Hi, school drone clubs and small film crews keep asking for a bare deadcat frame for a 5-inch FPV quadcopter, and I want one in the catalogue. Plan on 200 a year. They fit their own gear: 22-size motors (M3 holes 16 to 19 mm apart across the centre, 15 N thrust each), 127 mm propellers, two electronics stacks on the usual 30.5, 25.5 or 20 mm squares, a 250 g six-cell pack under two 20 mm straps, and video and receiver antennas. The flight camera is 20 mm wide with M2 side screws, and its body, lens apart, stays within 11 mm of its tilt axis. On top goes a 160 g action camera with the standard two-finger M5 joint. Hard pull-outs load pack and action camera at 8 g.

The flight camera tilts from level to 40° up and must see 110° across with no propeller in view. The action camera should reach 35° up. Keep 5 mm between propeller discs and 20 mm of height for each stack. An arm's end shouldn't lift more than 2.5 mm at full thrust, or the thing is a pain to tune. The bare frame has to fit a 210 x 250 x 75 mm case space, and weigh under 185 g. Students solder these, so a chafed lead lying on the frame mustn't short. Arm ends hit concrete every week and need protecting, and a broken arm has to be swapped in the field with one hex key, boards left in place.

We're a normal small-product shop: lathes, 3D printers, a laser, mills and routers, press brake and welding. Outside we have moulders, casters, extruders, platers, sheet and laminate stockists and the fastener houses.

The designer's answer:

**What the flying asks**

Positions are x forward, y left, z up, from a point on the centre line 67 mm ahead of the rear motors. At 8 g the pack pulls 0.25 × 9.81 × 8 = 20 N and the action camera 13 N. The arms work hardest: 15 N at the end of the longest one. Stiffness, more than strength, settles their section.

**Keeping the discs out of the picture**

The front motors stand at (70, ±90) and the rear ones at (-67, ±90). Along the frame they are 137 apart, so 127 mm discs clear each other by 10 mm. An arm left unpushed before tightening can take about 4 mm of that, which leaves 6; with the motors 134 apart it would leave only 3. Seen from the camera's tilt axis at x 90.7, a front disc's centre is 92.3 mm away and 103° off forward. The disc covers asin(63.5/92.3) = 43.5° to each side of that, so the view is clear of propellers to 59.5° each way. The side plates' front edges lie about 12.5 mm ahead of the axis and 11 mm to each side, so to see 55° each way past them, the lens must look from at least 12.5 - 11 / tan 55° = 5 mm ahead of the axis. The discs' inner edges run 26.5 from the centre line, outside the 19.6 half width of the top plate.

The front arms run almost straight across, 75 mm from standoff to motor. The rear arms sweep back, 109 mm.

| Choice | Taken | Alternative, and why it loses |
|---|---|---|
| Motors across | 180 mm | 150 mm: clear view falls to 101°, and the discs run over the top plate |
| Arms | four, clamped | one plate with arms: one break scraps the plate under the boards |
| Arm thickness | 6 mm | 5 mm: lift grows by (6/5)³, to 3.0 mm at the motor |
| Arm material | glass-epoxy | carbon: about 2.5 times as stiff, but a bare lead on it can short |
| Flexible pieces | PA12 | soft TPU: damps better, but is far too soft for the small spring that holds the camera's tilt |
| Camera tilt | round inserts | arc slots in the side plates: a 20 mm camera in a 22 mm cage then needs loose spacers |

**Arms that break one at a time**

A shank tapers from 10.4 wide at its standoff to 8.6 near the motor. At the standoff's 3.2 hole a rear arm has 7.2 left, so the stress is 15 × 109 / (7.2 × 6² / 6) = 38 MPa, against about 400 MPa for the laminate. With a mean width of 9.5, I = 9.5 × 6³ / 12 = 171 mm⁴ and the motor lifts 15 × 109³ / (3 × 22,000 × 171) = 1.7 mm. The arm's tip, 13.9 mm further out, lifts about 2.1 mm.

The roots lie between a 3 mm base plate and a 2.5 mm brace. Each arm has a screw into its standoff and a root screw. Each pair butts on the centre line, where one key screw passes through a half hole in both. The brace makes the joint a beam: a motor's 15 N at 90 mm becomes 15 × 90 / 8.75 = 154 N of pull in the brace and push in the base plate. One front and one rear arm shape, turned over, serve left and right.

A nylon guard snaps over each arm's end, with about 8 mm of solid nose ahead of the arm. Its lips catch only along the shank, where its walls can spread. Round the motor its rim ends 0.2 below the seat; a rim as high as the lips, 1.1 above the seat, would lift a full round base.

**Two cameras on one nose**

Two 2 mm side plates stand 22 apart on cross standoffs, with a tab in each main plate. Round inserts turn in their 18.5 bores and leave 20.4 for the camera. Each insert has three pips, one on a spring arm that presses with about 0.3 N. Friction holds roughly 3 × 0.3 × 0.3 × 9.25 = 2.5 N mm, about five times what the camera's weight asks at rest. In flight the camera's M2 screws clamp the tilt.

The action camera's mount has three 3 mm prongs with 3.2 gaps. It stands on the top plate and is held by the upper cross standoff and the two front top screws, with its pivot between them in x, so a downward load doesn't tip it.

**Boards, leads and antennas**

Both stations, at x 41.5 and -14.5, carry all three hole squares. The plates are 25 apart. The battery lead has a 9 x 16.5 window in the top plate. Motor leads are tied between tabs on the guards. A mount on the rear standoffs holds the video antenna 45° back, and the receiver's antennas.

A bare standoff could join two chafed leads. Slit nylon sleeves, 0.8 thick, cover the front and middle standoffs and the lower cross standoff. The antenna mount covers the rear two in the same way, and the action camera's mount covers the upper cross standoff. Over a standoff's corners the slits spring open to about 1.3 mm, too narrow for a battery or motor lead. A thin camera or receiver lead can still slip in, so the slits have to be lapped or closed.

**Pieces and how they are made**

At 200 a year nothing justifies a mould. Flat pieces are drilled and routed from unclad sheet, then tumbled. Inside corners that take a square edge get a 0.5 radius relief.

| Pieces | Material | Process |
|---|---|---|
| Base plate 3, top plate 2.5, brace 2.5 | FR4 | routed |
| Two front and two rear arms, 6 | FR4 | routed, length along the warp |
| Two side plates, 2 | FR4 | routed |
| Four guards, two inserts, five standoff sleeves | PA12 | printed in nylon powder, springs along the layers |
| Action camera mount, antenna mount | PA12 | the same, hollowed from below |
| Six 25 mm and two 22 mm standoffs, four cup washers | aluminium 6061-T6 | bought |
| 22 M3 button heads, six press nuts | steel | bought |

Screws engage 4.5 to 6 mm in the standoffs and 3 mm in the nuts. All take a 2 mm key and carry a thread-locking patch.

**Stacking it up, and swapping an arm**

1. Press five nuts into the brace and one into the base plate. Stand the four post screws, with their cup washers, up through the brace.
2. Drop on the arms, push each pair of roots together, and add the base plate, root screws and standoffs. The rear key screw goes in from below. Slip the sleeves over the standoffs.
3. Add the rear standoffs and the antenna mount, then the camera cage.
4. Fit the top plate, then the action camera mount with its standoff. Snap on the guards last.

To free an arm, first loosen its post screw from below, while the top plate still holds the standoff. Then take out eight screws to lift the mount and top plate, and the arm's own three. The rear key screw is 20 mm from the front stack's centre, where a board longer than about 37 mm would cover a socket on the base plate. So this screw has its head under the brace and its nut in the base plate. The nearest sockets on top are then the rear root screws', 25.5 mm from that centre, which clears boards up to 2 × (25.5 - 1.2) = 48.6 mm long. The key screw's end stands 14 - 11.5 = 2.5 mm above the base plate, so a board that reaches over it needs at least 3 mm of room underneath.

**Check against the brief**

| Target | Verdict |
|---|---|
| 5 mm between discs | met, 10 mm, and about 10 - 4 = 6 mm if an arm is left unpushed before tightening |
| 110° clear view | met as to propellers, 119° from the tilt axis; the side plates stay out of view only if the lens looks from 5 mm or more ahead of that axis |
| Flight camera 0 to 40° | met; the nearest edge is 12.2 mm from the axis, and the body reaches 11 |
| Action camera 35° up | met, 39°, where its fingers meet the web |
| Stacks, 20 mm high | met, 25 mm, 23.3 over screw heads and 22.5 over the rear key screw's end |
| Board squares, straps, antennas | met; all three squares at both stations, strap slots 33 and 38 long, seats for the video and receiver antennas |
| Motor fit | met for bases up to 26 across, on three of the four screws; a full round base on 19 mm holes needs about 19 + 3 + 2 × 1.5 = 25; the hold of a guard with so low a rim is to be tested; the motor's screws also clamp through the guard's 1 mm nylon floor, and if they loosen as it creeps under a hot motor, the floor must be cut away under their heads |
| 2.5 mm lift at 15 N | to be tested; about 2.1 mm at the arm's tip by calculation, without the clamp's own give |
| Pack at 8 g | met: 20 N midway between front and middle standoffs gives about 10 MPa in the top plate, of the laminate's 400 or so |
| Action camera at 8 g | to be tested |
| 210 x 250 x 75 mm | met, 190 x 224 x 65 |
| Under 185 g | met on an estimate of 165 g, to be weighed; my own goal of 151 g is missed |
| No shorts | missed: plates, arms and guards are safe, and covered standoffs are so from thick leads only until their slits are lapped or closed, but the screws' heads and ends and the rear key's nut are bare metal, and two chafed leads on one of them can short the pack; each one that a lead can touch, between the plates, on top or on the camera cage, needs an insulating cap, and how a cap holds on a head 1.65 high, yet comes off for the key, has to be worked out and tried |
| Arm ends on concrete | to be tested |
| Arm swap, one key, boards in place | every socket is clear of front-stack boards up to 48 mm long; to be tested that a standoff stays still under a single key; 11 screws come out, besides the motor's |
| 200 a year | met by routing and printing; not costed |

Three more weak spots stay open. A loaded rear arm rings at an estimated 70 Hz, which the flight controller's filters must handle; if they can't in a trial flight, the arms need a stiffer section. Nylon damps less than a soft rubbery print, so the cameras' pictures must be judged on that flight too. The cup washers that serve as feet all lie ahead of the rotor centre, so a balanced, loaded machine sits back 2 to 3° onto its rear guards or the motor screws under them. To stand level it needs feet 11.5 high under the rear standoffs, which aren't drawn yet.

You'll find no caps for the screws and no closed slits in the model that follows. Both hold up its release, since a shorted pack can burn.

design.py (build123d, millimetres) builds the pieces and their assembly, and ends with product, the parts list, where each made piece names the folder of its shop programs. Its other words: bodies: what moves as one, the first standing still; joins: how the copies of a body hold; joints: a tree, each at 0 in the pose drawn; holds_by: the pair that keeps a setting, or hand, or load; order: each copy with the way it comes from, and how far; show: about six seconds of the product at work; carries: the load of its use; yearly: how many are made in a year; spec: the ratings, loads, sizes and flows of such a product; tools: tool points with their payload.

FILE: design.py
"""ASBO DCJ5: a 5-inch deadcat FPV quadcopter frame kit. x forward, y left, z up, origin on the centre line, 67 ahead of the rear motors."""
import math

from build123d import *


# Sheets and levels
ARM_T, BASE_T, TOP_T, BRACE_T, SIDE_T = 6, 3, 2.5, 2.5, 2
UPRIGHT_L, CROSS_L, STANDOFF_AF = 25, 22, 4.7
CUP_D, CUP_RIM_D, CUP_BORE, CUP_H, CUP_FLOOR, CUP_LAND = 7.5, 7, 6, 3, 1, 2.3  # cup washer
BRACE_Z = CUP_H
ARM_Z = BRACE_Z + BRACE_T
BASE_Z = ARM_Z + ARM_T
BAY_Z = BASE_Z + BASE_T
TOP_Z = BAY_Z + UPRIGHT_L
DECK_Z = TOP_Z + TOP_T

# Fits: play or grip of both sides together
ROOT_GAP = 0.05  # between the two roots of a pair of arms, which butt
CAGE_GRIP = 0.04  # the side plates are this much tight in the base plate, between the plates and on the tongue
PRINT_PLAY = 0.3  # a printed piece on its seat
SLEEVE_BORE = 5.2  # round and open on one side, so that it springs over a standoff's corners however they stand
STANDOFF_SLEEVE_T = 0.8  # wall of the insulating sleeves

# Fasteners: ISO 7380 M3 button heads and KF2-M3 broaching press nuts
M3, M3_PITCH, M3_CORE, M3_CLEAR, M2_CLEAR = 3, 0.5, 2.5, 3.2, 2.2
M3_PRINTED, M2_PRINTED = 3.4, 2.4  # ISO 273 medium clearance holes
HEAD_D, HEAD_H, HEAD_RIM, HEAD_TOP_D, KEY_AF, KEY_DEPTH = 5.7, 1.65, 0.25, 2.6, 2, 1.1
SHORT_SCREW, EAR_SCREW, ROOT_SCREW, POST_SCREW = 8, 10, 14, 18  # lengths
NUT_D, NUT_H, NUT_SHANK_L = 5.6, 1.5, 1.5
NUT_SHANK_D = 4.2  # its hole's size; the knurl, 4.7 across, cuts itself into the laminate and is drawn plain
THREAD_L, THREAD_MOUTH, LEAD_IN = 8, 3.6, 0.4

# Places in plan, on the left side
FRONT_MOTOR_X, REAR_MOTOR_X, MOTOR_Y = 70, -67, 90  # the discs stay 5 apart even if an arm is left unpushed
FRONT_POST, MID_POST, REAR_POST = (71, 15.5), (12.5, 15.5), (-41.5, 14)
# Three screws hold each arm: its standoff's, its own root screw, and a key screw in a half hole of both roots of the pair.
# Post and key screw stand 16 apart in a front arm and 18 in a rear one. Root and key screws have their heads on the base plate,
# except the rear key screw: its head is under the brace, where no board covers it.
FRONT_ROOT, FRONT_KEY = (70, 7), (73.5, 0)
REAR_ROOT, REAR_KEY = (16, 6), (21.5, 0)  # between the board stations
REAR_HEEL, HEEL_BLEND = (10.5, 26), 3  # a rear arm's root turns in to the centre line between these x

# Arms: u outward from the motor's axis, v toward the lobed side; corners are (u, v, radius)
SHANK_W, ROOT_W, TAPER_START = 8.6, 10.4, -31
PAD_FRONT = [(-15, SHANK_W / 2, 22), (-6.2, 10.7, 3.4), (0.2, 7.3, 6), (7.2, 11.3, 3.6)]
PAD_TIP = [(13.5, 4.4, 30), (21, 0, 1.6), (14.5, -6.2, 25)]  # the guard's nose stands one wall outside these corners
PAD_REAR = [(6.4, -10.7, 3.4), (-7, -SHANK_W / 2, 45)]
ARM_END, ARM_END_R = 13.9, 9  # the arm ends behind the guard's solid nose, which bears on its whole tip
SHAFT_HOLE = 6.8
MOTOR_PATTERN, MOTOR_SLOT_ANGLES = (16, 19), (45, 135, -45)  # 16 to 19 mm M3 motor pattern

# Arm guards
GUARD_WALL, GUARD_FLOOR, GUARD_LIP_T, GUARD_RAMP = 2, 1, 0.9, 0.6
# The lips catch only along the shank, where nylon walls can spread, and end short of the motor's base.
GUARD_LIP, LIP_END = 0.6, -13  # round the pad the rim stands beside the arm, not over it
GUARD_LIP_ROOM = 0.2  # between the arm and the lip, so that it snaps home
GUARD_END, GUARD_EDGE, GUARD_FOOT = -27.5, 0.5, 0.8
RIM_GAP, RIM_DROP = (-13.2, 13.4), 0.2  # beside a motor's base, up to 26 across, the rim ends this far below the seat
HOOD_LAP = 0.3  # the hood on the guard's nose catches this far over the arm's tip
FAR_LIP_END = -9  # the lip opposite the lobes, before it is cut back with the rim
TIE_TAB_W, TIE_TAB_PITCH, TIE_TAB_SPAN, TIE_TAB_R = 2.7, 5.7, 18, 0.9

# Base plate; outlines run from nose to tail on the left side
BASE_OUTLINE = [(84, 0, 30), (86.2, 13, 1.5), (71, 21, 6), (43, 16.6, 130), (12.5, 20.8, 20), (-46, 17, 4), (-42.3, 0, 20)]
STACK_X, VIDEO_X = 41.5, -14.5
BOARD_PATTERNS = [(30.5, M3_CLEAR), (25.5, M2_CLEAR), (20, M3_CLEAR)]  # standard flight stack squares
VENTS = [(-9, 7.5, -1.5), (0.5, 10.5, 10.5)]  # triangles about a station's middle: base, half width, apex
VENT_R, TIE_SLOT_W, TIE_SLOT_L = 1, 2.1, 10
BASE_TIE_SLOTS = [(-34.3, 0), (-36, 5), (-36, -5)]

# Brace
BRACE_EAR_R, BRACE_WAIST = 5.6, 10
BRACE_REAR_HUB, BRACE_BLEND = 19, 4

# Top plate
TOP_NOSE = 79
TOP_OUTLINE = [(TOP_NOSE, 0, 0), (TOP_NOSE, 14.5, 1), (71.5, 19.6, 4), (40, 17.5, 200), (12.5, 19.6, 30), (-46, 17.1, 4), (-42, 0, 0)]
STRAP_SLOTS, STRAP_Y, STRAP_W, STRAP_R = [(-31, 7), (17, 50)], 13.3, 3.3, 1.4
WINDOW_X, WINDOW_L, WINDOW_W, WINDOW_R = 60.2, 9, 16.5, 1
TOP_TIE_SLOT = (-28, 5)
TAIL_NOTCH_X, TAIL_NOTCH_W, TAIL_NOTCH_R = -35.5, 7, 1.5
TONGUE_L, TONGUE_R = 5.5, 0.8  # the upper cage screws clamp the side plates on this tongue

# Camera cage; places are (x, z)
TILT_AXIS, UPPER_CROSS, LOWER_CROSS = (90.7, 29), (91.2, 46), (102.5, 16)
TILT_RANGE = 40  # degrees up from level that a pilot uses
SIDE_Y = (CROSS_L + SIDE_T) / 2
SIDE_REAR, SIDE_RISER_H, SIDE_CHIN_X, SIDE_CHIN_Z = 74, 2, 87, 13
SIDE_NOSE = [(106, SIDE_CHIN_Z, 3), (102.4, 33.5, 9), (92, 50.5, 3.2)]
# Each side plate is let into both plates by a tab, and butts on the top plate's nose.
LOWER_TAB_L, UPPER_TAB_L, TAB_R, TAB_SHORT, TAB_PLAY = 8, 2.8, 0.6, 0.2, 0.2
RELIEF_R, RELIEF_IN = 0.5, 0.3  # the router dips into each inside corner that takes a square edge
SEAT_D = 18.5

# Camera inserts
# The flight camera's M2 screws take up the play beside it, draw both flanges onto the side plates and clamp the tilt.
CAMERA_W, CAMERA_PLAY = 20, 0.4
FLANGE_D, FLANGE_T, FLANGE_EDGE = 23, 1.4, 1
# Three pips centre the plug. One sits on a spring arm in the plug's rim, so that a bare insert stays as it is turned.
PIP_R, PIP_ANGLE, FIXED_PIP_Z, SPRUNG_PIP_Z = 0.9, 148, 0.9, 1.7
PIP_PRELOAD = 0.2  # the sprung pip is drawn this far into its seat: 0.3 N, under a quarter of the nylon's strength
SPRING_T, SPRING_GAP, SPRING_FLOOR, SPRING_ROOT, SPRING_SWEEP = 0.9, 0.55, 0.4, 100, 56
RECESS_D, RECESS_FLOOR_D, RECESS_DEPTH, RECESS_BLEND = 16, 13, 2, 1.5
CAMERA_SCREW_X, CAMERA_SCREW_PITCH, CAMERA_SLOT_START, CAMERA_SLOT_SWEEP = 3.2, 6, 175, 36  # M2 side screws; the slot takes a camera's second one
CATCH_ANGLE, CATCH_REACH, CATCH_W, CATCH_R = -32, 11.6, 5, 0.6
CATCH_GAP, CATCH_TILT = 0.3, 10  # room behind the side plate, and the insert's tilt as it is hooked in

# Action camera mount: GoPro fingers and M5 nut
PIVOT, PRONG_R, PRONG_T, PRONG_GAP, PIVOT_HOLE, FINGER_ROOM_R = (83.3, 57.7), 7.3, 3, 3.2, 5.3, 8.8
NUT_BOSS_D, NUT_BOSS_TOP_D, NUT_BOSS_H = 13.4, 11.2, 2.4
NUT_POCKET_AF, NUT_POCKET_DEPTH = 8.1, 3.4  # takes an ISO 4032 M5 nut, 7.78 to 8 across flats
MOUNT_W, MOUNT_REAR, MOUNT_WAIST_X, MOUNT_EDGE, WEB_TOP = CROSS_L - PRINT_PLAY, 69, 79.5, 0.6, 53
EAR_R, EAR_T, EAR_ROOT_Y = 3.5, 3, 9.5
MOUNT_COVE = [(70.2, 45, 0.5), (72, 45, 1.8), (78.2, 45, 1.8), (89.7, 49.7, 1.8), (92.6, 49.6, 0.5)]  # x, z, size
MOUNT_CORE = [(86, 4.4), (79.5, 4.4), (74.5, 7.5), (72, 2)]  # x, height: pockets from below save weight

# Antenna mount: a along a wing, outward from its standoff; b square to it, rearward
WING_SWEEP, WING_T, WING_H = 25, 2.8, 22.5
SLEEVE_R, SLEEVE_H, SLEEVE_MOUTH = 3.9, UPRIGHT_L - PRINT_PLAY, 0.6  # the mouth is too narrow for a power lead
TUBE_TIP, TUBE_LEAN, TUBE_L = (-67.7, 52.3), 45, 38
TUBE_D, TUBE_BORE, TUBE_FUNNEL_D, TUBE_SLIT = 8.4, 3.5, 5.5, 0.5
BEAD_D, BEAD_W, BEAD_PITCH = 9.4, 2.4, 6.5
CHANNEL_A, CHANNEL_B, CHANNEL_H, CHANNEL_NECK_A = (-18, 0.6), (9.5, 17.2), 10.4, (-14.3, -4.5)
CHANNEL_WALL, CHANNEL_SLIT = 2, 1.6  # inside
SOCKET_A, SOCKET_B, SOCKET_H, SOCKET_NECK_H, SOCKET_BORE = (-12, -2.9), (7.2, 15.6), 15, 9.6, 5.2
TAIL_CORNER, TAIL_EDGE = 0.9, 0.6
NECKS = [(1, CHANNEL_NECK_A, CHANNEL_B[0], CHANNEL_H), (-1, SOCKET_A, SOCKET_B[0], SOCKET_NECK_H)]  # wing, a, b, height
NECK_WALL = 2.4  # both necks are hollowed from below

# Loads of a 5-inch build on six cells, estimated
BATTERY_KG, ACTION_CAMERA_KG, MOTOR_THRUST, PULL_OUT_G = 0.25, 0.16, 15, 8

ON_BED, HANGING = (Align.CENTER, Align.CENTER, Align.MIN), (Align.CENTER, Align.CENTER, Align.MAX)
OVER = (180, 0, 0)


def both_sides(*places):
    """Each place in plan, and its mirror image if it lies off the centre line."""
    return [(x, side * y) for x, y in places for side in ((1, -1) if y else (1,))]


ROOTS = both_sides(FRONT_ROOT, FRONT_KEY, REAR_ROOT)  # screws with their heads on the base plate


def rounded(corners):
    """A face through corners (x, y, radius)."""
    with BuildSketch(mode=Mode.PRIVATE) as outline:
        with BuildLine():
            Polyline([c[:2] for c in corners], close=True)
        make_face()
        for x, y, radius in corners:
            if radius:
                fillet(outline.vertices().sort_by_distance((x, y, 0))[0], radius)
    return outline.sketch


def symmetric(half):
    """The whole outline of a plate from its left half; a square end has no corner on the centre line."""
    corners = half + [(x, -y, r) for x, y, r in reversed(half) if y]
    return rounded(corners[1:] if half[0][0] == half[1][0] else corners)


def span(xs, ys, radius=0):
    """A rectangle between two x and two y."""
    return rounded([(xs[0], ys[0], radius), (xs[1], ys[0], radius), (xs[1], ys[1], radius), (xs[0], ys[1], radius)])


def tab_slot(length, width):
    """The slot for a side plate's tab, its corners relieved."""
    with BuildSketch(mode=Mode.PRIVATE) as slot:
        Rectangle(length, width)
        with GridLocations(length - 2 * RELIEF_IN, width - 2 * RELIEF_IN, 2, 2):
            Circle(RELIEF_R)
    return slot.sketch


def curved_slot(centre, radius, start, sweep, width):
    """A round-ended slot along an arc."""
    with BuildSketch(mode=Mode.PRIVATE) as slot:
        with BuildLine(mode=Mode.PRIVATE) as track:
            CenterArc(centre, radius, start, sweep)
        SlotArc(track.line.edge(), width)
    return slot.sketch


def arm_place(motor_x, post, side):
    """An arm's frame in plan: origin on its motor, x pointing away from its standoff."""
    angle = math.degrees(math.atan2(MOTOR_Y - post[1], motor_x - post[0]))
    return Location((motor_x, side * MOTOR_Y, 0), (0, 0, side * angle))


def motor_holes(slot_w):
    """Shaft clearance and the three screw slots of a motor seat."""
    near, far = (size / 2 for size in MOTOR_PATTERN)
    with BuildSketch(mode=Mode.PRIVATE) as holes:
        Circle(SHAFT_HOLE / 2)
        for angle in MOTOR_SLOT_ANGLES:
            with Locations(Rot(0, 0, angle) * Pos((near + far) / 2, 0)):
                SlotCenterToCenter(far - near, slot_w)
    return holes.sketch


def blunt_tip(end):
    """The corners at which the pad's two flanks are cut off at u = end, and rounded."""
    flanks = ((PAD_FRONT[-1], PAD_TIP[0]), (PAD_REAR[0], PAD_TIP[-1]))
    return [(end, a[1] + (b[1] - a[1]) * (end - a[0]) / (b[0] - a[0]), ARM_END_R) for a, b in flanks]


def arm(motor_x, post, screws, heel=None):
    """The right arm, lying flat; turned over it is the left one."""
    to_arm = arm_place(motor_x, post, -1).inverse()
    length = math.dist((motor_x, MOTOR_Y), post)
    overrun = 30
    far_w = ROOT_W + (ROOT_W - SHANK_W) * overrun / (length + TAPER_START)
    with BuildPart() as part:
        with BuildSketch() as plan:
            add(rounded([(-length - overrun, far_w / 2, 0), (TAPER_START, SHANK_W / 2, 100), *PAD_FRONT, *blunt_tip(ARM_END), *PAD_REAR,
                         (TAPER_START, -SHANK_W / 2, 100), (-length - overrun, -far_w / 2, 0)]))
            if heel:
                with Locations(to_arm):
                    Polygon((heel[0], 0), (heel[0], -post[1]), (heel[1], 0), align=None)
                fillet(plan.vertices().sort_by_distance((to_arm * Pos(heel[0], -post[1])).position)[0], HEEL_BLEND)
                with Locations(to_arm * Pos(heel[1], 0)):
                    Rectangle(overrun, overrun, align=(Align.MIN, Align.CENTER), mode=Mode.SUBTRACT)
            with Locations(to_arm * Pos(screws[0][0], -ROOT_GAP / 2)):
                Rectangle(2 * overrun, overrun, align=(Align.CENTER, Align.MIN), mode=Mode.SUBTRACT)
            with Locations([to_arm * Pos(x, -y) for x, y in (post, *screws)]):
                Circle(M3_CLEAR / 2, mode=Mode.SUBTRACT)
            add(motor_holes(M3_CLEAR), mode=Mode.SUBTRACT)
        extrude(amount=ARM_T)
    return part.part


def make_front_arm():
    return arm(FRONT_MOTOR_X, FRONT_POST, [FRONT_ROOT, FRONT_KEY])


def make_rear_arm():
    return arm(REAR_MOTOR_X, MID_POST, [REAR_ROOT, REAR_KEY], REAR_HEEL)


def make_base_plate():
    with BuildPart() as part:
        with BuildSketch():
            add(symmetric(BASE_OUTLINE))
            with Locations(both_sides(FRONT_POST, MID_POST, REAR_POST) + ROOTS):
                Circle(M3_CLEAR / 2, mode=Mode.SUBTRACT)
            with Locations(REAR_KEY):
                Circle(NUT_SHANK_D / 2, mode=Mode.SUBTRACT)
            for station, way in ((VIDEO_X, 1), (STACK_X, -1)):
                for pitch, hole in BOARD_PATTERNS:
                    with Locations((station, 0)), GridLocations(pitch, pitch, 2, 2):
                        Circle(hole / 2, mode=Mode.SUBTRACT)
                for foot, half, apex in VENTS:
                    corners = [(foot, half), (foot, -half), (apex, 0)]
                    add(rounded([(station + way * x, y, VENT_R) for x, y in corners]), mode=Mode.SUBTRACT)
            with Locations(BASE_TIE_SLOTS):
                SlotOverall(TIE_SLOT_L, TIE_SLOT_W, mode=Mode.SUBTRACT)
            with Locations(both_sides((SIDE_REAR + LOWER_TAB_L / 2, SIDE_Y))):
                add(tab_slot(LOWER_TAB_L - CAGE_GRIP, SIDE_T + TAB_PLAY), mode=Mode.SUBTRACT)
        extrude(amount=BASE_T)
    return part.part


def make_brace():
    with BuildPart() as part:
        with BuildSketch() as plan:
            for post, hub_x in ((FRONT_POST, FRONT_KEY[0]), (MID_POST, BRACE_REAR_HUB)):
                for ear in both_sides(post):
                    SlotArc(Edge.make_line(ear, (hub_x, 0)), 2 * BRACE_EAR_R)
            add(span((BRACE_REAR_HUB, FRONT_KEY[0]), (-BRACE_WAIST / 2, BRACE_WAIST / 2)))
            add(span((FRONT_POST[0] - BRACE_EAR_R, FRONT_POST[0]), (-FRONT_POST[1], FRONT_POST[1])))
            crotch = plan.vertices().filter_by_position(Axis.Y, -0.1, 0.1).sort_by(Axis.X)[0]
            armpits = plan.vertices().filter_by(lambda v: abs(abs(v.Y) - BRACE_WAIST / 2) < 1e-3)
            fillet([crotch, *armpits], BRACE_BLEND)
            with Locations(both_sides(FRONT_POST, MID_POST, REAR_KEY)):
                Circle(M3_CLEAR / 2, mode=Mode.SUBTRACT)
            with Locations(ROOTS):
                Circle(NUT_SHANK_D / 2, mode=Mode.SUBTRACT)
        extrude(amount=BRACE_T)
    return part.part


def make_top_plate():
    with BuildPart() as part:
        with BuildSketch() as plan:
            add(symmetric(TOP_OUTLINE))
            with Locations((TAIL_NOTCH_X - 2 * TAIL_NOTCH_W, 0)):
                SlotOverall(4 * TAIL_NOTCH_W, TAIL_NOTCH_W, mode=Mode.SUBTRACT)
            fillet(plan.vertices().filter_by(lambda v: abs(abs(v.Y) - TAIL_NOTCH_W / 2) < 1e-3).group_by(Axis.X)[0], TAIL_NOTCH_R)
            with Locations((TOP_NOSE, 0)):
                RectangleRounded(2 * TONGUE_L, CROSS_L + CAGE_GRIP, TONGUE_R)
            with Locations(both_sides((TOP_NOSE + RELIEF_IN, (CROSS_L + CAGE_GRIP) / 2 + RELIEF_IN))):
                Circle(RELIEF_R, mode=Mode.SUBTRACT)
            with Locations(both_sides((SIDE_REAR + UPPER_TAB_L / 2, SIDE_Y))):
                add(tab_slot(UPPER_TAB_L + TAB_PLAY, SIDE_T + TAB_PLAY), mode=Mode.SUBTRACT)
            for start, end in STRAP_SLOTS:
                with Locations(both_sides(((start + end) / 2, STRAP_Y))):
                    RectangleRounded(end - start, STRAP_W, STRAP_R, mode=Mode.SUBTRACT)
            with Locations((WINDOW_X, 0)):
                RectangleRounded(WINDOW_L, WINDOW_W, WINDOW_R, mode=Mode.SUBTRACT)
            with Locations(both_sides(TOP_TIE_SLOT)):
                SlotOverall(TIE_SLOT_L, TIE_SLOT_W, mode=Mode.SUBTRACT)
            with Locations(both_sides(FRONT_POST, MID_POST, REAR_POST)):
                Circle(M3_CLEAR / 2, mode=Mode.SUBTRACT)
        extrude(amount=TOP_T)
    return part.part


def make_side_plate():
    """Lying flat, with the tilt axis at its origin. The top plate bears on its shoulder, and its riser on the top plate's nose."""
    lower_front, upper_front = SIDE_REAR + LOWER_TAB_L, SIDE_REAR + UPPER_TAB_L
    foot, shoulder, crown = BASE_Z + TAB_SHORT, TOP_Z + CAGE_GRIP, DECK_Z - TAB_SHORT
    corners = [(SIDE_REAR, foot, TAB_R), (lower_front, foot, TAB_R), (lower_front, BAY_Z, 0),
               (SIDE_CHIN_X, BAY_Z, RELIEF_R), (SIDE_CHIN_X, SIDE_CHIN_Z, RELIEF_R), *SIDE_NOSE,
               (TOP_NOSE, TOP_Z + SIDE_RISER_H, LEAD_IN), (TOP_NOSE, shoulder, 0), (upper_front, shoulder, 0),
               (upper_front, crown, TAB_R), (SIDE_REAR, crown, TAB_R)]
    with BuildPart() as part:
        with BuildSketch(Plane.XY.shift_origin((-TILT_AXIS[0], -TILT_AXIS[1], 0))):
            add(rounded(corners))
            with Locations((lower_front + RELIEF_IN, BAY_Z - RELIEF_IN), (upper_front + RELIEF_IN, shoulder + RELIEF_IN),
                           (TOP_NOSE - RELIEF_IN, shoulder + RELIEF_IN)):
                Circle(RELIEF_R, mode=Mode.SUBTRACT)
            with Locations(TILT_AXIS):
                Circle(SEAT_D / 2, mode=Mode.SUBTRACT)
            with Locations(UPPER_CROSS, LOWER_CROSS):
                Circle(M3_CLEAR / 2, mode=Mode.SUBTRACT)
        extrude(amount=SIDE_T)
    return part.part


def standoff(length):
    with BuildPart() as part:
        with BuildSketch():
            RegularPolygon(STANDOFF_AF / 2, 6, major_radius=False)
            Circle(M3_CORE / 2, mode=Mode.SUBTRACT)
        extrude(amount=length)
        with Locations(Location((0, 0, 0), OVER), Location((0, 0, length))):
            Cylinder(M3 / 2, THREAD_L, align=HANGING, mode=Mode.SUBTRACT)
            Cone(0, THREAD_MOUTH / 2, THREAD_MOUTH / 2, align=HANGING, mode=Mode.SUBTRACT)
    return part.part


def make_upright_standoff():
    return standoff(UPRIGHT_L)


def make_cross_standoff():
    return standoff(CROSS_L)


def standoff_sleeve(length):
    """An insulating sleeve, slit so that it springs over a standoff's corners."""
    with BuildPart() as part:
        Cylinder(SLEEVE_BORE / 2 + STANDOFF_SLEEVE_T, length - PRINT_PLAY, align=ON_BED)
        add(sleeve_bore(length - PRINT_PLAY), mode=Mode.SUBTRACT)
        Box(SLEEVE_BORE, SLEEVE_MOUTH, length, align=(Align.MIN, Align.CENTER, Align.MIN), mode=Mode.SUBTRACT)
    return part.part


def make_upright_sleeve():
    return standoff_sleeve(UPRIGHT_L)


def make_cross_sleeve():
    return standoff_sleeve(CROSS_L)


def make_cup_washer():
    with BuildPart() as part:
        with BuildSketch(Plane.XZ):
            Polygon((M3_CLEAR / 2, 0), (CUP_D / 2, 0), (CUP_D / 2, CUP_LAND), (CUP_RIM_D / 2, CUP_H), (CUP_BORE / 2, CUP_H),
                    (CUP_BORE / 2, CUP_FLOOR), (M3_CLEAR / 2, CUP_FLOOR), align=None)
        revolve(axis=Axis.Z)
    return part.part


def pad_outline(grown, tip=PAD_TIP):
    """The arm's end as far as its guard reaches, grown on every side."""
    with BuildSketch(mode=Mode.PRIVATE) as outline:
        add(rounded([(2 * GUARD_END, SHANK_W / 2, 0), *PAD_FRONT, *tip, *PAD_REAR, (2 * GUARD_END, -SHANK_W / 2, 0)]))
        offset(amount=grown)
        split(bisect_by=Plane.YZ.offset(GUARD_END))
    return outline.sketch


def raised(face, height, edge, foot=0):
    """A block on a face in plan, its upper edges rounded, and with foot its lower ones too."""
    with BuildPart(mode=Mode.PRIVATE) as block:
        extrude(face, amount=height, dir=(0, 0, 1))
        fillet(block.edges().group_by(Axis.Z)[-1], edge)
        if foot:
            fillet(block.edges().group_by(Axis.Z)[0], foot)
    return block.part


def guard(side):
    """A shoe that snaps over the arm's end, its thin floor flexing as the walls spread; z = 0 is the arm's underside."""
    play, room = PRINT_PLAY / 2, ARM_T + GUARD_LIP_ROOM
    height = GUARD_FLOOR + room + GUARD_LIP_T
    sole, lip = Plane.XY.offset(-GUARD_FLOOR), Plane.XY.offset(room)
    with BuildPart() as part:
        with BuildSketch(sole):
            add(pad_outline(play + GUARD_WALL))
        extrude(amount=height)
        for end, radius in ((-1, GUARD_EDGE), (0, GUARD_FOOT)):
            fillet(part.edges().filter_by(lambda e: abs(e.center().X - GUARD_END) > 1e-3).group_by(Axis.Z)[end], radius)
        for k in (0, 1):  # a cable tie lies between the tabs
            start = GUARD_END + k * TIE_TAB_PITCH
            add(raised(sole * span((start, start + TIE_TAB_W), (-TIE_TAB_SPAN / 2, TIE_TAB_SPAN / 2), TIE_TAB_R), height, GUARD_EDGE, GUARD_FOOT))
        extrude(pad_outline(play, blunt_tip(ARM_END)), amount=room, dir=(0, 0, 1), mode=Mode.SUBTRACT)
        with BuildSketch(lip):  # the mouth: between the hood and the lips it is as wide as the pocket
            add(pad_outline(play, blunt_tip(ARM_END - HOOD_LAP - play)))
            add(span((GUARD_END, LIP_END), (0, TIE_TAB_SPAN)), mode=Mode.SUBTRACT)
            add(span((GUARD_END, FAR_LIP_END), (-TIE_TAB_SPAN, 0)), mode=Mode.SUBTRACT)
            add(pad_outline(-GUARD_LIP, blunt_tip(ARM_END)))
        extrude(amount=GUARD_LIP_T, mode=Mode.SUBTRACT)
        mouth = part.edges(Select.LAST).group_by(Axis.Z)[-1]
        mouth = mouth.filter_by(lambda e: all(abs(e.center().X - end) > 1e-3 for end in (GUARD_END, LIP_END, FAR_LIP_END)))
        chamfer(mouth, GUARD_RAMP)  # the shank's eased edge runs down this ramp and spreads the walls
        with BuildSketch(Plane.XY.offset(ARM_T - RIM_DROP)):  # room for the motor's base
            add(span(RIM_GAP, (-TIE_TAB_SPAN, TIE_TAB_SPAN)))
        extrude(amount=height, dir=(0, 0, 1), mode=Mode.SUBTRACT)
        extrude(motor_holes(M3_PRINTED), amount=GUARD_FLOOR, dir=(0, 0, -1), mode=Mode.SUBTRACT)
        if side > 0:
            mirror(about=Plane.XZ, mode=Mode.REPLACE)
    return part.part


def make_left_guard():
    return guard(1)


def make_right_guard():
    return guard(-1)


def insert(side):
    """z = 0 is the side plate's outer face; the flange lies below it and the plug points at the camera."""
    plug_r, plug_l = (SEAT_D - PRINT_PLAY) / 2, SIDE_T + (CROSS_L - CAMERA_W - CAMERA_PLAY) / 2
    floor = RECESS_DEPTH - FLANGE_T
    with BuildPart() as part:
        with BuildSketch(Plane.XZ):
            add(rounded([(0, floor, 0), (RECESS_FLOOR_D / 2, floor, RECESS_BLEND), (RECESS_D / 2, -FLANGE_T, RECESS_BLEND),
                         (FLANGE_D / 2, -FLANGE_T, FLANGE_EDGE), (FLANGE_D / 2, 0, 0), (plug_r, 0, 0), (plug_r, plug_l - LEAD_IN, 0),
                         (plug_r - LEAD_IN, plug_l, 0), (0, plug_l, 0)]))
        revolve(axis=Axis.Z)
        with BuildSketch(Plane.XY.offset(SIDE_T + CATCH_GAP).rotated((0, 0, CATCH_ANGLE))):
            add(rounded([(plug_r - 1, CATCH_W / 2, 0), (plug_r - 1, -CATCH_W / 2, 0), (CATCH_REACH, 0, CATCH_R)]))
        extrude(amount=plug_l - SIDE_T - CATCH_GAP)
        for k, (preload, z) in enumerate([(PIP_PRELOAD, SPRUNG_PIP_Z), (0, FIXED_PIP_Z), (0, FIXED_PIP_Z)]):
            with Locations(Rot(0, 0, PIP_ANGLE + 120 * k) * Pos(SEAT_D / 2 + preload - PIP_R, 0, z)):
                Sphere(PIP_R, rotation=(0, 0, 180))
        back = plug_r - SPRING_T - SPRING_GAP
        with BuildSketch(Plane.XZ.rotated((0, 0, SPRING_ROOT))):  # the spring arm is free behind and below
            add(span((back, back + SPRING_GAP), (SPRING_FLOOR, plug_l)))
            add(span((back, FLANGE_D / 2), (SPRING_FLOOR, SPRING_FLOOR + SPRING_GAP)))
        revolve(axis=Axis.Z, revolution_arc=SPRING_SWEEP, mode=Mode.SUBTRACT)
        with BuildSketch(Plane.XY.offset(SPRING_FLOOR).rotated((0, 0, SPRING_ROOT + SPRING_SWEEP))):  # and at its tip
            add(span((back, FLANGE_D / 2), (0, SPRING_GAP)))
        extrude(amount=plug_l, mode=Mode.SUBTRACT)
        with BuildSketch():
            with Locations((CAMERA_SCREW_X, 0)):
                Circle(M2_PRINTED / 2)
            add(curved_slot((CAMERA_SCREW_X, 0), CAMERA_SCREW_PITCH, CAMERA_SLOT_START, CAMERA_SLOT_SWEEP, M2_PRINTED))
        extrude(amount=plug_l, mode=Mode.SUBTRACT)
        if side < 0:
            mirror(about=Plane.XZ, mode=Mode.REPLACE)
    return part.part


def make_left_insert():
    return insert(1)


def make_right_insert():
    return insert(-1)


def sleeve_bore(length):
    """The seat of a standoff, along z from 0, with a lead-in at each end."""
    radius = SLEEVE_BORE / 2
    with BuildPart(mode=Mode.PRIVATE) as bore:
        with BuildSketch(Plane.XZ):
            Polygon((0, 0), (radius + LEAD_IN, 0), (radius, LEAD_IN), (radius, length - LEAD_IN), (radius + LEAD_IN, length), (0, length), align=None)
        revolve(axis=Axis.Z)
    return bore.part


def mount_core():
    """The side view of a pocket under the gap between two prongs."""
    roof = [(x, DECK_Z + height, 1) for x, height in MOUNT_CORE]
    return rounded([(roof[0][0], DECK_Z, 0), *roof, (roof[-1][0], DECK_Z, 0)])


def make_action_mount():
    """The origin lies on the top plate, between the front screws."""
    plan = Plane.XY.shift_origin((-FRONT_POST[0], 0, 0))
    side = Plane((-FRONT_POST[0], 0, -DECK_Z), x_dir=(1, 0, 0), z_dir=(0, -1, 0))
    nose_r, prong_pitch = UPPER_CROSS[1] - DECK_Z, PRONG_T + PRONG_GAP
    prongs_w = 2 * prong_pitch + PRONG_T
    with BuildSketch() as profile:
        add(span((MOUNT_REAR, UPPER_CROSS[0]), (DECK_Z, DECK_Z + EAR_T)))
        with Locations(PIVOT):
            Circle(PRONG_R)
        with Locations(UPPER_CROSS):
            Circle(nose_r)
        make_hull()
    with BuildSketch() as ears:
        with Locations(FRONT_POST):
            Circle(EAR_R)
        add(span((MOUNT_REAR, MOUNT_WAIST_X), (EAR_ROOT_Y, MOUNT_W / 2)))
        make_hull()
        mirror(about=Plane.XZ)
        add(span((MOUNT_REAR, MOUNT_WAIST_X), (-EAR_ROOT_Y, EAR_ROOT_Y)))
    with BuildPart() as part:
        for k in (-1, 0, 1):
            with BuildPart() as prong:
                extrude(side.offset(k * prong_pitch) * profile.sketch, amount=PRONG_T / 2, both=True)
                flanks = prong.faces().filter_by(Axis.Y).edges()
                fillet(flanks.filter_by(lambda e: e.center().Z > nose_r + 1), MOUNT_EDGE)
        with BuildSketch(side):  # web between the prongs, under the camera's fingers
            add(profile.sketch)
            with Locations(PIVOT):
                Circle(FINGER_ROOM_R, mode=Mode.SUBTRACT)
            add(span((PIVOT[0], UPPER_CROSS[0] + nose_r), (WEB_TOP, PIVOT[1] + PRONG_R)), mode=Mode.SUBTRACT)
        extrude(amount=prong_pitch, both=True)
        with BuildSketch(side):  # saddle round the upper cross standoff
            add(span((MOUNT_WAIST_X - EAR_T, UPPER_CROSS[0]), (DECK_Z, DECK_Z + EAR_T - MOUNT_EDGE)))
            with Locations(UPPER_CROSS):
                Circle(nose_r)
            make_hull()
        extrude(amount=MOUNT_W / 2, both=True)
        add(raised(plan * ears.sketch, EAR_T, MOUNT_EDGE))
        with BuildPart():  # coves along the feet of the outer prongs
            for x, z, size in MOUNT_COVE:
                with BuildSketch(Plane.YZ.offset(x - FRONT_POST[0])), Locations((prongs_w / 2, z - DECK_Z)):
                    add(rounded([(-1, -1, 0), (size, -1, 0), (size, -0.1, 0), (0.1 * size, 0.1 * size, 0.9 * size), (-0.1, size, 0), (-1, size, 0)]))
            loft(ruled=True)
            mirror(about=Plane.XZ)
        boss_foot = side.offset(-prongs_w / 2)
        for plane, diameter in ((boss_foot, NUT_BOSS_D), (boss_foot.offset(-NUT_BOSS_H), NUT_BOSS_TOP_D)):
            with BuildSketch(plane), Locations(PIVOT):
                Circle(diameter / 2)
        loft()
        with BuildSketch(boss_foot.offset(-NUT_BOSS_H)), Locations(PIVOT):
            RegularPolygon(NUT_POCKET_AF / 2, 6, major_radius=False, rotation=30)
        extrude(amount=NUT_POCKET_DEPTH, mode=Mode.SUBTRACT)
        with BuildSketch(boss_foot.offset(-NUT_BOSS_H)), Locations(PIVOT):
            RegularPolygon(NUT_POCKET_AF / 2 + LEAD_IN, 6, major_radius=False, rotation=30)
        extrude(amount=LEAD_IN, taper=45, mode=Mode.SUBTRACT)
        with BuildSketch(side), Locations(PIVOT):
            Circle(PIVOT_HOLE / 2)
        extrude(amount=MOUNT_W / 2, both=True, mode=Mode.SUBTRACT)
        with BuildSketch(side), Locations(UPPER_CROSS):  # keeps the standoff from turning while its screws are driven
            RegularPolygon((STANDOFF_AF + PRINT_PLAY) / 2, 6, major_radius=False)
        extrude(amount=MOUNT_W / 2, both=True, mode=Mode.SUBTRACT)
        for way in (1, -1):
            with BuildSketch(side.offset(way * MOUNT_W / 2)), Locations(UPPER_CROSS):
                RegularPolygon(STANDOFF_AF / 2 + LEAD_IN, 6, major_radius=False)
            extrude(amount=-way * LEAD_IN, taper=45, mode=Mode.SUBTRACT)
        with BuildSketch(side.offset(prong_pitch / 2), side.offset(-prong_pitch / 2)):
            add(mount_core())
        extrude(amount=PRONG_GAP / 2, both=True, mode=Mode.SUBTRACT)
        with BuildSketch(plan), Locations(both_sides(FRONT_POST)):
            Circle(M3_PRINTED / 2)
        extrude(amount=EAR_T, mode=Mode.SUBTRACT)
    return part.part


def wing(side, xs, ys, radius=0):
    """A rectangle in plan between two a and two b of the antenna mount's left (1) or right (-1) wing."""
    s, c = math.sin(math.radians(WING_SWEEP)), math.cos(math.radians(WING_SWEEP))
    corners = [(xs[0], ys[0]), (xs[1], ys[0]), (xs[1], ys[1]), (xs[0], ys[1])]
    return rounded([(a * s - b * c, side * (REAR_POST[1] + a * c + b * s), radius) for a, b in corners])


def tube_tip():
    """The antenna tube's mouth, with z pointing down the tube."""
    lean = math.radians(TUBE_LEAN)
    return Plane((TUBE_TIP[0] - REAR_POST[0], 0, TUBE_TIP[1] - BAY_Z), x_dir=(math.cos(lean), 0, math.sin(lean)),
                 z_dir=(math.sin(lean), 0, -math.cos(lean)))


def make_antenna_mount():
    """The origin lies on the base plate, between the rear standoffs."""
    sweep = math.radians(WING_SWEEP)
    wing_l = REAR_POST[1] / math.cos(sweep)
    apex = -wing_l * math.sin(sweep)
    tip = tube_tip()
    with BuildPart() as part:
        with Locations(tip):  # tube for the video antenna, with two beads that keep a tie
            Cylinder(TUBE_D / 2, TUBE_L, align=ON_BED)
        for k in (0, 1):
            with BuildPart():
                with Locations(tip.offset(k * BEAD_PITCH)):
                    bead = Cylinder(BEAD_D / 2, BEAD_W, align=ON_BED)
                chamfer(bead.edges().filter_by(GeomType.CIRCLE), (BEAD_D - TUBE_D) / 2 + 0.1)
        ahead = rounded([(apex, 0, 0), (0, REAR_POST[1], 0), (wing_l, 0, 0), (0, -REAR_POST[1], 0)])
        extrude(ahead, amount=2 * SLEEVE_H, dir=(0, 0, 1), mode=Mode.SUBTRACT)
        with BuildSketch(mode=Mode.PRIVATE) as wings:
            rear = WING_T / math.cos(sweep)
            Polygon((apex, 0), (0, REAR_POST[1]), (-rear, REAR_POST[1]), (apex - rear, 0), (-rear, -REAR_POST[1]), (0, -REAR_POST[1]), align=None)
        add(raised(wings.sketch, WING_H, TAIL_EDGE))
        with Locations(both_sides((0, REAR_POST[1]))):
            Cylinder(SLEEVE_R, SLEEVE_H, align=ON_BED)
        with BuildSketch(mode=Mode.PRIVATE) as channel:  # for the receiver's antenna, on its neck
            add(wing(1, CHANNEL_A, CHANNEL_B))
            add(wing(1, CHANNEL_NECK_A, (WING_T / 2, CHANNEL_B[0] + 1)))
            fillet(channel.vertices(), TAIL_CORNER)
        add(raised(channel.sketch, CHANNEL_H, TAIL_EDGE))
        add(raised(wing(-1, SOCKET_A, SOCKET_B, TAIL_CORNER), SOCKET_H, TAIL_EDGE))
        extrude(wing(-1, (SOCKET_A[0], SOCKET_A[1] - TAIL_CORNER), (WING_T / 2, SOCKET_B[0] + 1)), amount=SOCKET_NECK_H, dir=(0, 0, 1))
        a, b = sum(SOCKET_A) / 2, sum(SOCKET_B) / 2
        bore = wing(-1, (a - SOCKET_BORE / 2, a + SOCKET_BORE / 2), (b - SOCKET_BORE / 2, b + SOCKET_BORE / 2))
        extrude(bore, amount=SOCKET_H, dir=(0, 0, 1), mode=Mode.SUBTRACT)
        through, b = (CHANNEL_A[0] - 1, CHANNEL_A[1] + 1), sum(CHANNEL_B) / 2
        with BuildSketch(Plane.XY.offset(CHANNEL_WALL)):
            add(wing(1, through, (CHANNEL_B[0] + CHANNEL_WALL, CHANNEL_B[1] - CHANNEL_WALL)))
        extrude(amount=CHANNEL_H - 2 * CHANNEL_WALL, mode=Mode.SUBTRACT)
        extrude(wing(1, through, (b - CHANNEL_SLIT / 2, b + CHANNEL_SLIT / 2)), amount=CHANNEL_WALL, dir=(0, 0, 1), mode=Mode.SUBTRACT)
        for side, neck_a, neck_b, height in NECKS:
            pocket = wing(side, (neck_a[0] + NECK_WALL, neck_a[1] - NECK_WALL), (WING_T, neck_b - LEAD_IN), TAIL_CORNER)
            extrude(pocket, amount=height - NECK_WALL, dir=(0, 0, 1), mode=Mode.SUBTRACT)
        seat = sleeve_bore(SLEEVE_H)
        with Locations(both_sides((0, REAR_POST[1]))):  # the sleeves are open toward the nose
            add(seat, mode=Mode.SUBTRACT)
            Box(SLEEVE_R, SLEEVE_MOUTH, SLEEVE_H, align=(Align.MIN, Align.CENTER, Align.MIN), mode=Mode.SUBTRACT)
        with BuildSketch(tip):
            Circle(TUBE_BORE / 2)
            Rectangle(BEAD_D, TUBE_SLIT, align=(Align.MIN, Align.CENTER))
        extrude(amount=TUBE_L, mode=Mode.SUBTRACT)
        with Locations(tip):
            Cone(TUBE_FUNNEL_D / 2, 0, TUBE_FUNNEL_D / 2, align=ON_BED, mode=Mode.SUBTRACT)
    return part.part


def make_screw(length):
    """ISO 7380 M3."""
    with BuildPart() as part:
        with BuildSketch(Plane.XZ):
            with BuildLine():
                Polyline((HEAD_TOP_D / 2, HEAD_H), (0, HEAD_H), (0, -length), (M3 / 2 - 0.35, -length), (M3 / 2, 0.35 - length),
                         (M3 / 2, 0), (HEAD_D / 2, 0), (HEAD_D / 2, HEAD_RIM))
                RadiusArc((HEAD_D / 2, HEAD_RIM), (HEAD_TOP_D / 2, HEAD_H), -M3)
            make_face()
        revolve(axis=Axis.Z)
        with BuildSketch(Plane.XY.offset(HEAD_H)):
            RegularPolygon(KEY_AF / 2, 6, major_radius=False)
        extrude(amount=-KEY_DEPTH, mode=Mode.SUBTRACT)
    return part.part


def make_press_nut():
    with BuildPart() as part:
        Cylinder(NUT_D / 2, NUT_H, align=ON_BED)
        Cylinder(NUT_SHANK_D / 2, NUT_SHANK_L, align=HANGING)
        Hole(M3 / 2)
    return part.part


def across(place, y, side):
    """On the cage at (x, z) and y, with the piece's z pointing to the left (1) or the right (-1)."""
    return Location((place[0], y, place[1]), (-90 * side, 0, 0))

ARMS = ((FRONT_MOTOR_X, FRONT_POST), (REAR_MOTOR_X, MID_POST))
CAGE_Y = CROSS_L / 2 + SIDE_T

if __name__ == "__main__":
    front_arm, rear_arm, side_plate = make_front_arm(), make_rear_arm(), make_side_plate()
    left_guard, right_guard = make_left_guard(), make_right_guard()
    upright, cross, cup, nut = make_upright_standoff(), make_cross_standoff(), make_cup_washer(), make_press_nut()
    short, ear, root, post = (make_screw(length) for length in (SHORT_SCREW, EAR_SCREW, ROOT_SCREW, POST_SCREW))
    sleeve = make_upright_sleeve()
    turned_over, upright_arm = Location((0, 0, BASE_Z), OVER), Pos(0, 0, ARM_Z)
    assembly = Compound(children=[
        Location((0, 0, BASE_Z)) * make_base_plate(),  # Base plate-1
        Location((0, 0, BRACE_Z)) * make_brace(),  # Brace-1
        Location((0, 0, TOP_Z)) * make_top_plate(),  # Top plate-1
        arm_place(*ARMS[0], 1) * turned_over * front_arm,  # Front arm-1
        arm_place(*ARMS[0], -1) * upright_arm * front_arm,  # Front arm-2
        arm_place(*ARMS[1], 1) * turned_over * rear_arm,  # Rear arm-1
        arm_place(*ARMS[1], -1) * upright_arm * rear_arm,  # Rear arm-2
        *[arm_place(*a, 1) * upright_arm * left_guard for a in ARMS],  # Left guard
        *[arm_place(*a, -1) * upright_arm * right_guard for a in ARMS],  # Right guard
        *[across(TILT_AXIS, y, -1) * side_plate for y in (CAGE_Y, SIDE_T - CAGE_Y)],  # Side plate
        across(TILT_AXIS, CAGE_Y, -1) * make_left_insert(),  # Left insert-1
        across(TILT_AXIS, -CAGE_Y, 1) * make_right_insert(),  # Right insert-1
        Location((FRONT_POST[0], 0, DECK_Z)) * make_action_mount(),  # Action camera mount-1
        Location((REAR_POST[0], 0, BAY_Z)) * make_antenna_mount(),  # Antenna mount-1
        *[Location((x, y, BAY_Z)) * upright for x, y in both_sides(FRONT_POST, MID_POST, REAR_POST)],  # Upright standoff
        *[across(place, -CROSS_L / 2, 1) * cross for place in (LOWER_CROSS, UPPER_CROSS)],  # Cross standoff
        *[Location((x, y, BAY_Z)) * sleeve for x, y in both_sides(FRONT_POST, MID_POST)],  # Upright sleeve
        across(LOWER_CROSS, (PRINT_PLAY - CROSS_L) / 2, 1) * make_cross_sleeve(),  # Cross sleeve-1
        *[Location((x, y, BRACE_Z), OVER) * cup for x, y in both_sides(FRONT_POST, MID_POST)],  # Cup washer
        *[Location((x, y, BRACE_Z), OVER) * nut for x, y in ROOTS],  # Press nut
        Location((*REAR_KEY, BAY_Z)) * nut,  # Press nut-6
        *[Location((x, y, BAY_Z)) * root for x, y in ROOTS],  # Root screw
        Location((*REAR_KEY, BRACE_Z), OVER) * root,  # Root screw-6
        *[Location((x, y, BRACE_Z - CUP_FLOOR), OVER) * post for x, y in both_sides(FRONT_POST, MID_POST)],  # Post screw
        *[Location((x, y, BASE_Z), OVER) * short for x, y in both_sides(REAR_POST)],  # Short screw
        *[across(place, s * CAGE_Y, s) * short for place in (LOWER_CROSS, UPPER_CROSS) for s in (1, -1)],  # Short screw
        *[Location((x, y, DECK_Z)) * short for x, y in both_sides(MID_POST, REAR_POST)],  # Short screw
        *[Location((x, y, DECK_Z + EAR_T)) * ear for x, y in both_sides(FRONT_POST)],  # Ear screw
    ])


def copies(name, first, last):
    return [f"{name}-{k}" for k in range(first, last + 1)]


def nose_first(insert_name, side):
    """An insert's nose is hooked behind its side plate; then the plug swings into the seat, and its spring arm gives way."""
    nose = Vector(math.cos(math.radians(CATCH_ANGLE)), 0, math.sin(math.radians(CATCH_ANGLE)))
    outward = Vector(0, side, 0)
    rim = Vector(TILT_AXIS[0], side * (CAGE_Y - SPRUNG_PIP_Z), TILT_AXIS[1]) + nose * FLANGE_D / 2
    return {"put": [insert_name], "turn": {"at": rim, "axis": outward.cross(nose), "angle": CATCH_TILT},
            "path": [nose * (SEAT_D / 2 - CATCH_REACH) + outward * CATCH_GAP, outward * 10]}


def posted(k):
    """The cup washer goes on its screw first; the screw then stands up through the brace, as a pin for its arm and the base plate."""
    return [{"group": f"post screw {k}", "steps": [{"put": [f"Post screw-{k}"]}, {"put": [f"Cup washer-{k}"], "from": UP, "travel": 20}]},
            {"put": [f"@post screw {k}"], "from": DOWN, "travel": 25}]


def bought_standoff(length, grams):
    threads = [{"male": False, "d": M3, "pitch": M3_PITCH, "from": [0, 0, end], "to": [0, 0, end + way * THREAD_L]}
               for end, way in ((0, 1), (length, -1))]
    return {"bought": f"hexagon standoff M3 x {length}, female at both ends, {STANDOFF_AF} across flats", **ANODISED, "grams": grams, "threads": threads}


LAMINATE = {"material": "FR4", "finish": "#1e1f21 plastic"}
PRINTED = {"material": "PA12", "finish": "#d0202a plastic"}
ANODISED = {"material": "aluminium 6061-T6", "finish": "#a31426 anodised aluminium"}
BLACK, LOCKED = {"finish": "blackened steel"}, "with thread-locking patch"
UP, DOWN, LEFT, RIGHT = [0, 0, 1], [0, 0, -1], [0, 1, 0], [0, -1, 0]

product = {
    "name": "ASBO DCJ5 deadcat FPV quadcopter frame",
    "yearly": 200,
    "pieces": {
        "Base plate": {"folder": "base_plate", **LAMINATE},
        "Brace": {"folder": "brace", **LAMINATE},
        "Top plate": {"folder": "top_plate", **LAMINATE},
        "Front arm": {"folder": "front_arm", **LAMINATE},
        "Rear arm": {"folder": "rear_arm", **LAMINATE},
        "Side plate": {"folder": "side_plate", **LAMINATE},
        "Left guard": {"folder": "left_guard", **PRINTED},
        "Right guard": {"folder": "right_guard", **PRINTED},
        "Left insert": {"folder": "left_insert", **PRINTED},
        "Right insert": {"folder": "right_insert", **PRINTED},
        "Action camera mount": {"folder": "action_mount", **PRINTED},
        "Antenna mount": {"folder": "antenna_mount", **PRINTED},
        "Upright sleeve": {"folder": "upright_sleeve", **PRINTED},
        "Cross sleeve": {"folder": "cross_sleeve", **PRINTED},
        "Upright standoff": bought_standoff(UPRIGHT_L, 0.9),
        "Cross standoff": bought_standoff(CROSS_L, 0.8),
        "Cup washer": {"bought": f"cup washer for M3 button heads, {CUP_D} x {CUP_H}", **ANODISED, "grams": 0.2},
        "Press nut": {"bought": "KF2-M3 knurled broaching press nut", "material": "steel", **BLACK, "grams": 0.3,
                      "threads": [{"male": False, "d": M3, "pitch": M3_PITCH, "from": [0, 0, NUT_H], "to": [0, 0, -NUT_SHANK_L]}]},
        "Short screw": {"bought": f"ISO7380 M3x{SHORT_SCREW} {LOCKED}", **BLACK},
        "Ear screw": {"bought": f"ISO7380 M3x{EAR_SCREW} {LOCKED}", **BLACK},
        "Root screw": {"bought": f"ISO7380 M3x{ROOT_SCREW} {LOCKED}", **BLACK},
        "Post screw": {"bought": f"ISO7380 M3x{POST_SCREW} {LOCKED}", **BLACK},
    },
    "bodies": {"frame": ["Base plate-1"], "left insert": ["Left insert-1"], "right insert": ["Right insert-1"]},
    "joins": [
        *[[nut, "Brace-1", "press"] for nut in copies("Press nut", 1, len(ROOTS))],
        ["Press nut-6", "Base plate-1", "press"],
        *[[f"Upright sleeve-{k}", f"Upright standoff-{k}", "press"] for k in range(1, 5)],
        ["Cross sleeve-1", "Cross standoff-1", "press"],
        *[[plate, "Base plate-1", "press"] for plate in copies("Side plate", 1, 2)],
        *[["Antenna mount-1", post, "press"] for post in copies("Upright standoff", 5, 6)],
        # In flight the motor's screws hold a guard too.
        ["Left guard-1", "Front arm-1", "snap"], ["Right guard-1", "Front arm-2", "snap"],
        ["Left guard-2", "Rear arm-1", "snap"], ["Right guard-2", "Rear arm-2", "snap"],
    ],
    # A bare insert turns all round in its seat. The builder's camera ties the two into one tilt and ends its travel
    "joints": [
        {"name": f"camera tilt {hand}", "type": "hinge", "on": "frame", "moves": f"{hand} insert",
         "at": [TILT_AXIS[0], side * SIDE_Y, TILT_AXIS[1]], "axis": RIGHT, "holds_by": [f"{hand.title()} insert-1", plate]}
        for hand, side, plate in (("left", 1, "Side plate-1"), ("right", -1, "Side plate-2"))
    ],
    # The core is stacked on the four post screws. Each pair of roots is pushed together before the screws are tightened.
    "order": [
        {"put": ["Brace-1"]},
        {"put": copies("Press nut", 1, len(ROOTS)), "from": DOWN, "travel": 10},
        *[step for k in range(1, 5) for step in posted(k)],
        *[{"put": [name], "from": UP, "travel": 20} for name in copies("Front arm", 1, 2) + copies("Rear arm", 1, 2)],
        {"group": "base", "steps": [
            {"put": ["Base plate-1"]},
            {"put": ["Press nut-6"], "from": UP, "travel": 10}]},
        {"put": ["@base"], "from": UP, "travel": 15},
        {"put": copies("Root screw", 1, len(ROOTS)), "from": UP, "travel": 20},
        {"put": ["Root screw-6"], "from": DOWN, "travel": 20},
        {"put": copies("Upright standoff", 1, 4), "from": UP, "travel": 15},
        {"put": copies("Upright sleeve", 1, 4), "from": UP, "travel": 30},
        *[step for k in (1, 2) for step in ({"put": [f"Short screw-{k}"], "from": DOWN, "travel": 15},
                                            {"put": [f"Upright standoff-{k + 4}"], "from": UP, "travel": 15})],
        {"put": ["Antenna mount-1"], "from": UP, "travel": 35},
        {"group": "cage", "steps": [
            {"put": ["Side plate-1"]},
            nose_first("Left insert-1", 1),
            {"put": ["Cross standoff-1"], "from": RIGHT, "travel": 10},
            {"put": ["Short screw-3"], "from": LEFT, "travel": 15},
            {"put": ["Cross sleeve-1"], "from": RIGHT, "travel": 25},
            {"put": ["Side plate-2"], "from": RIGHT, "travel": 10},
            {"put": ["Short screw-4"], "from": RIGHT, "travel": 15},
            nose_first("Right insert-1", -1)]},
        {"put": ["@cage"], "from": UP, "travel": 35},
        {"put": ["Top plate-1"], "from": UP, "travel": 25},
        {"put": copies("Short screw", 7, 10), "from": UP, "travel": 15},
        {"group": "mount", "steps": [
            {"put": ["Action camera mount-1"]},
            {"put": ["Cross standoff-2"], "from": RIGHT, "travel": 30}]},
        {"put": ["@mount"], "from": UP, "travel": 20},
        {"put": ["Short screw-5"], "from": LEFT, "travel": 15},
        {"put": ["Short screw-6"], "from": RIGHT, "travel": 15},
        {"put": copies("Ear screw", 1, 2), "from": UP, "travel": 15},
        *[{"put": [name], "from": DOWN, "travel": 15} for name in copies("Left guard", 1, 2) + copies("Right guard", 1, 2)],
    ],
    "show": [
        {"move": {"camera tilt left": angle, "camera tilt right": angle}, "seconds": 2} for angle in (TILT_RANGE, 15, 0)
    ],
    # The kit is sold without motors, boards and cables: it has seats for them, and no drives of its own.
    "tools": [
        {"on": "Action camera mount-1", "at": [PIVOT[0], 0, PIVOT[1]], "payload_kg": ACTION_CAMERA_KG},
        {"on": "Top plate-1", "at": [MID_POST[0], 0, DECK_Z], "payload_kg": BATTERY_KG},
    ],
    "carries": [{"on": ["Top plate-1"], "newtons": round(BATTERY_KG * 9.81 * PULL_OUT_G)}],
    "spec": {
        "grams": 151,
        "mates": [["Base plate-1", f"holes {pitch}"] for pitch, _ in BOARD_PATTERNS],
        "loads": [
            *[{"on": f"{name} arm-{k}", "newtons": MOTOR_THRUST, "way": UP, "at": [x, side * MOTOR_Y, BASE_Z]}
              for name, x in (("Front", FRONT_MOTOR_X), ("Rear", REAR_MOTOR_X)) for k, side in ((1, 1), (2, -1))],
            {"on": "Action camera mount-1", "newtons": round(ACTION_CAMERA_KG * 9.81 * PULL_OUT_G), "way": DOWN, "at": [PIVOT[0], 0, PIVOT[1]]},
        ],
    },
}
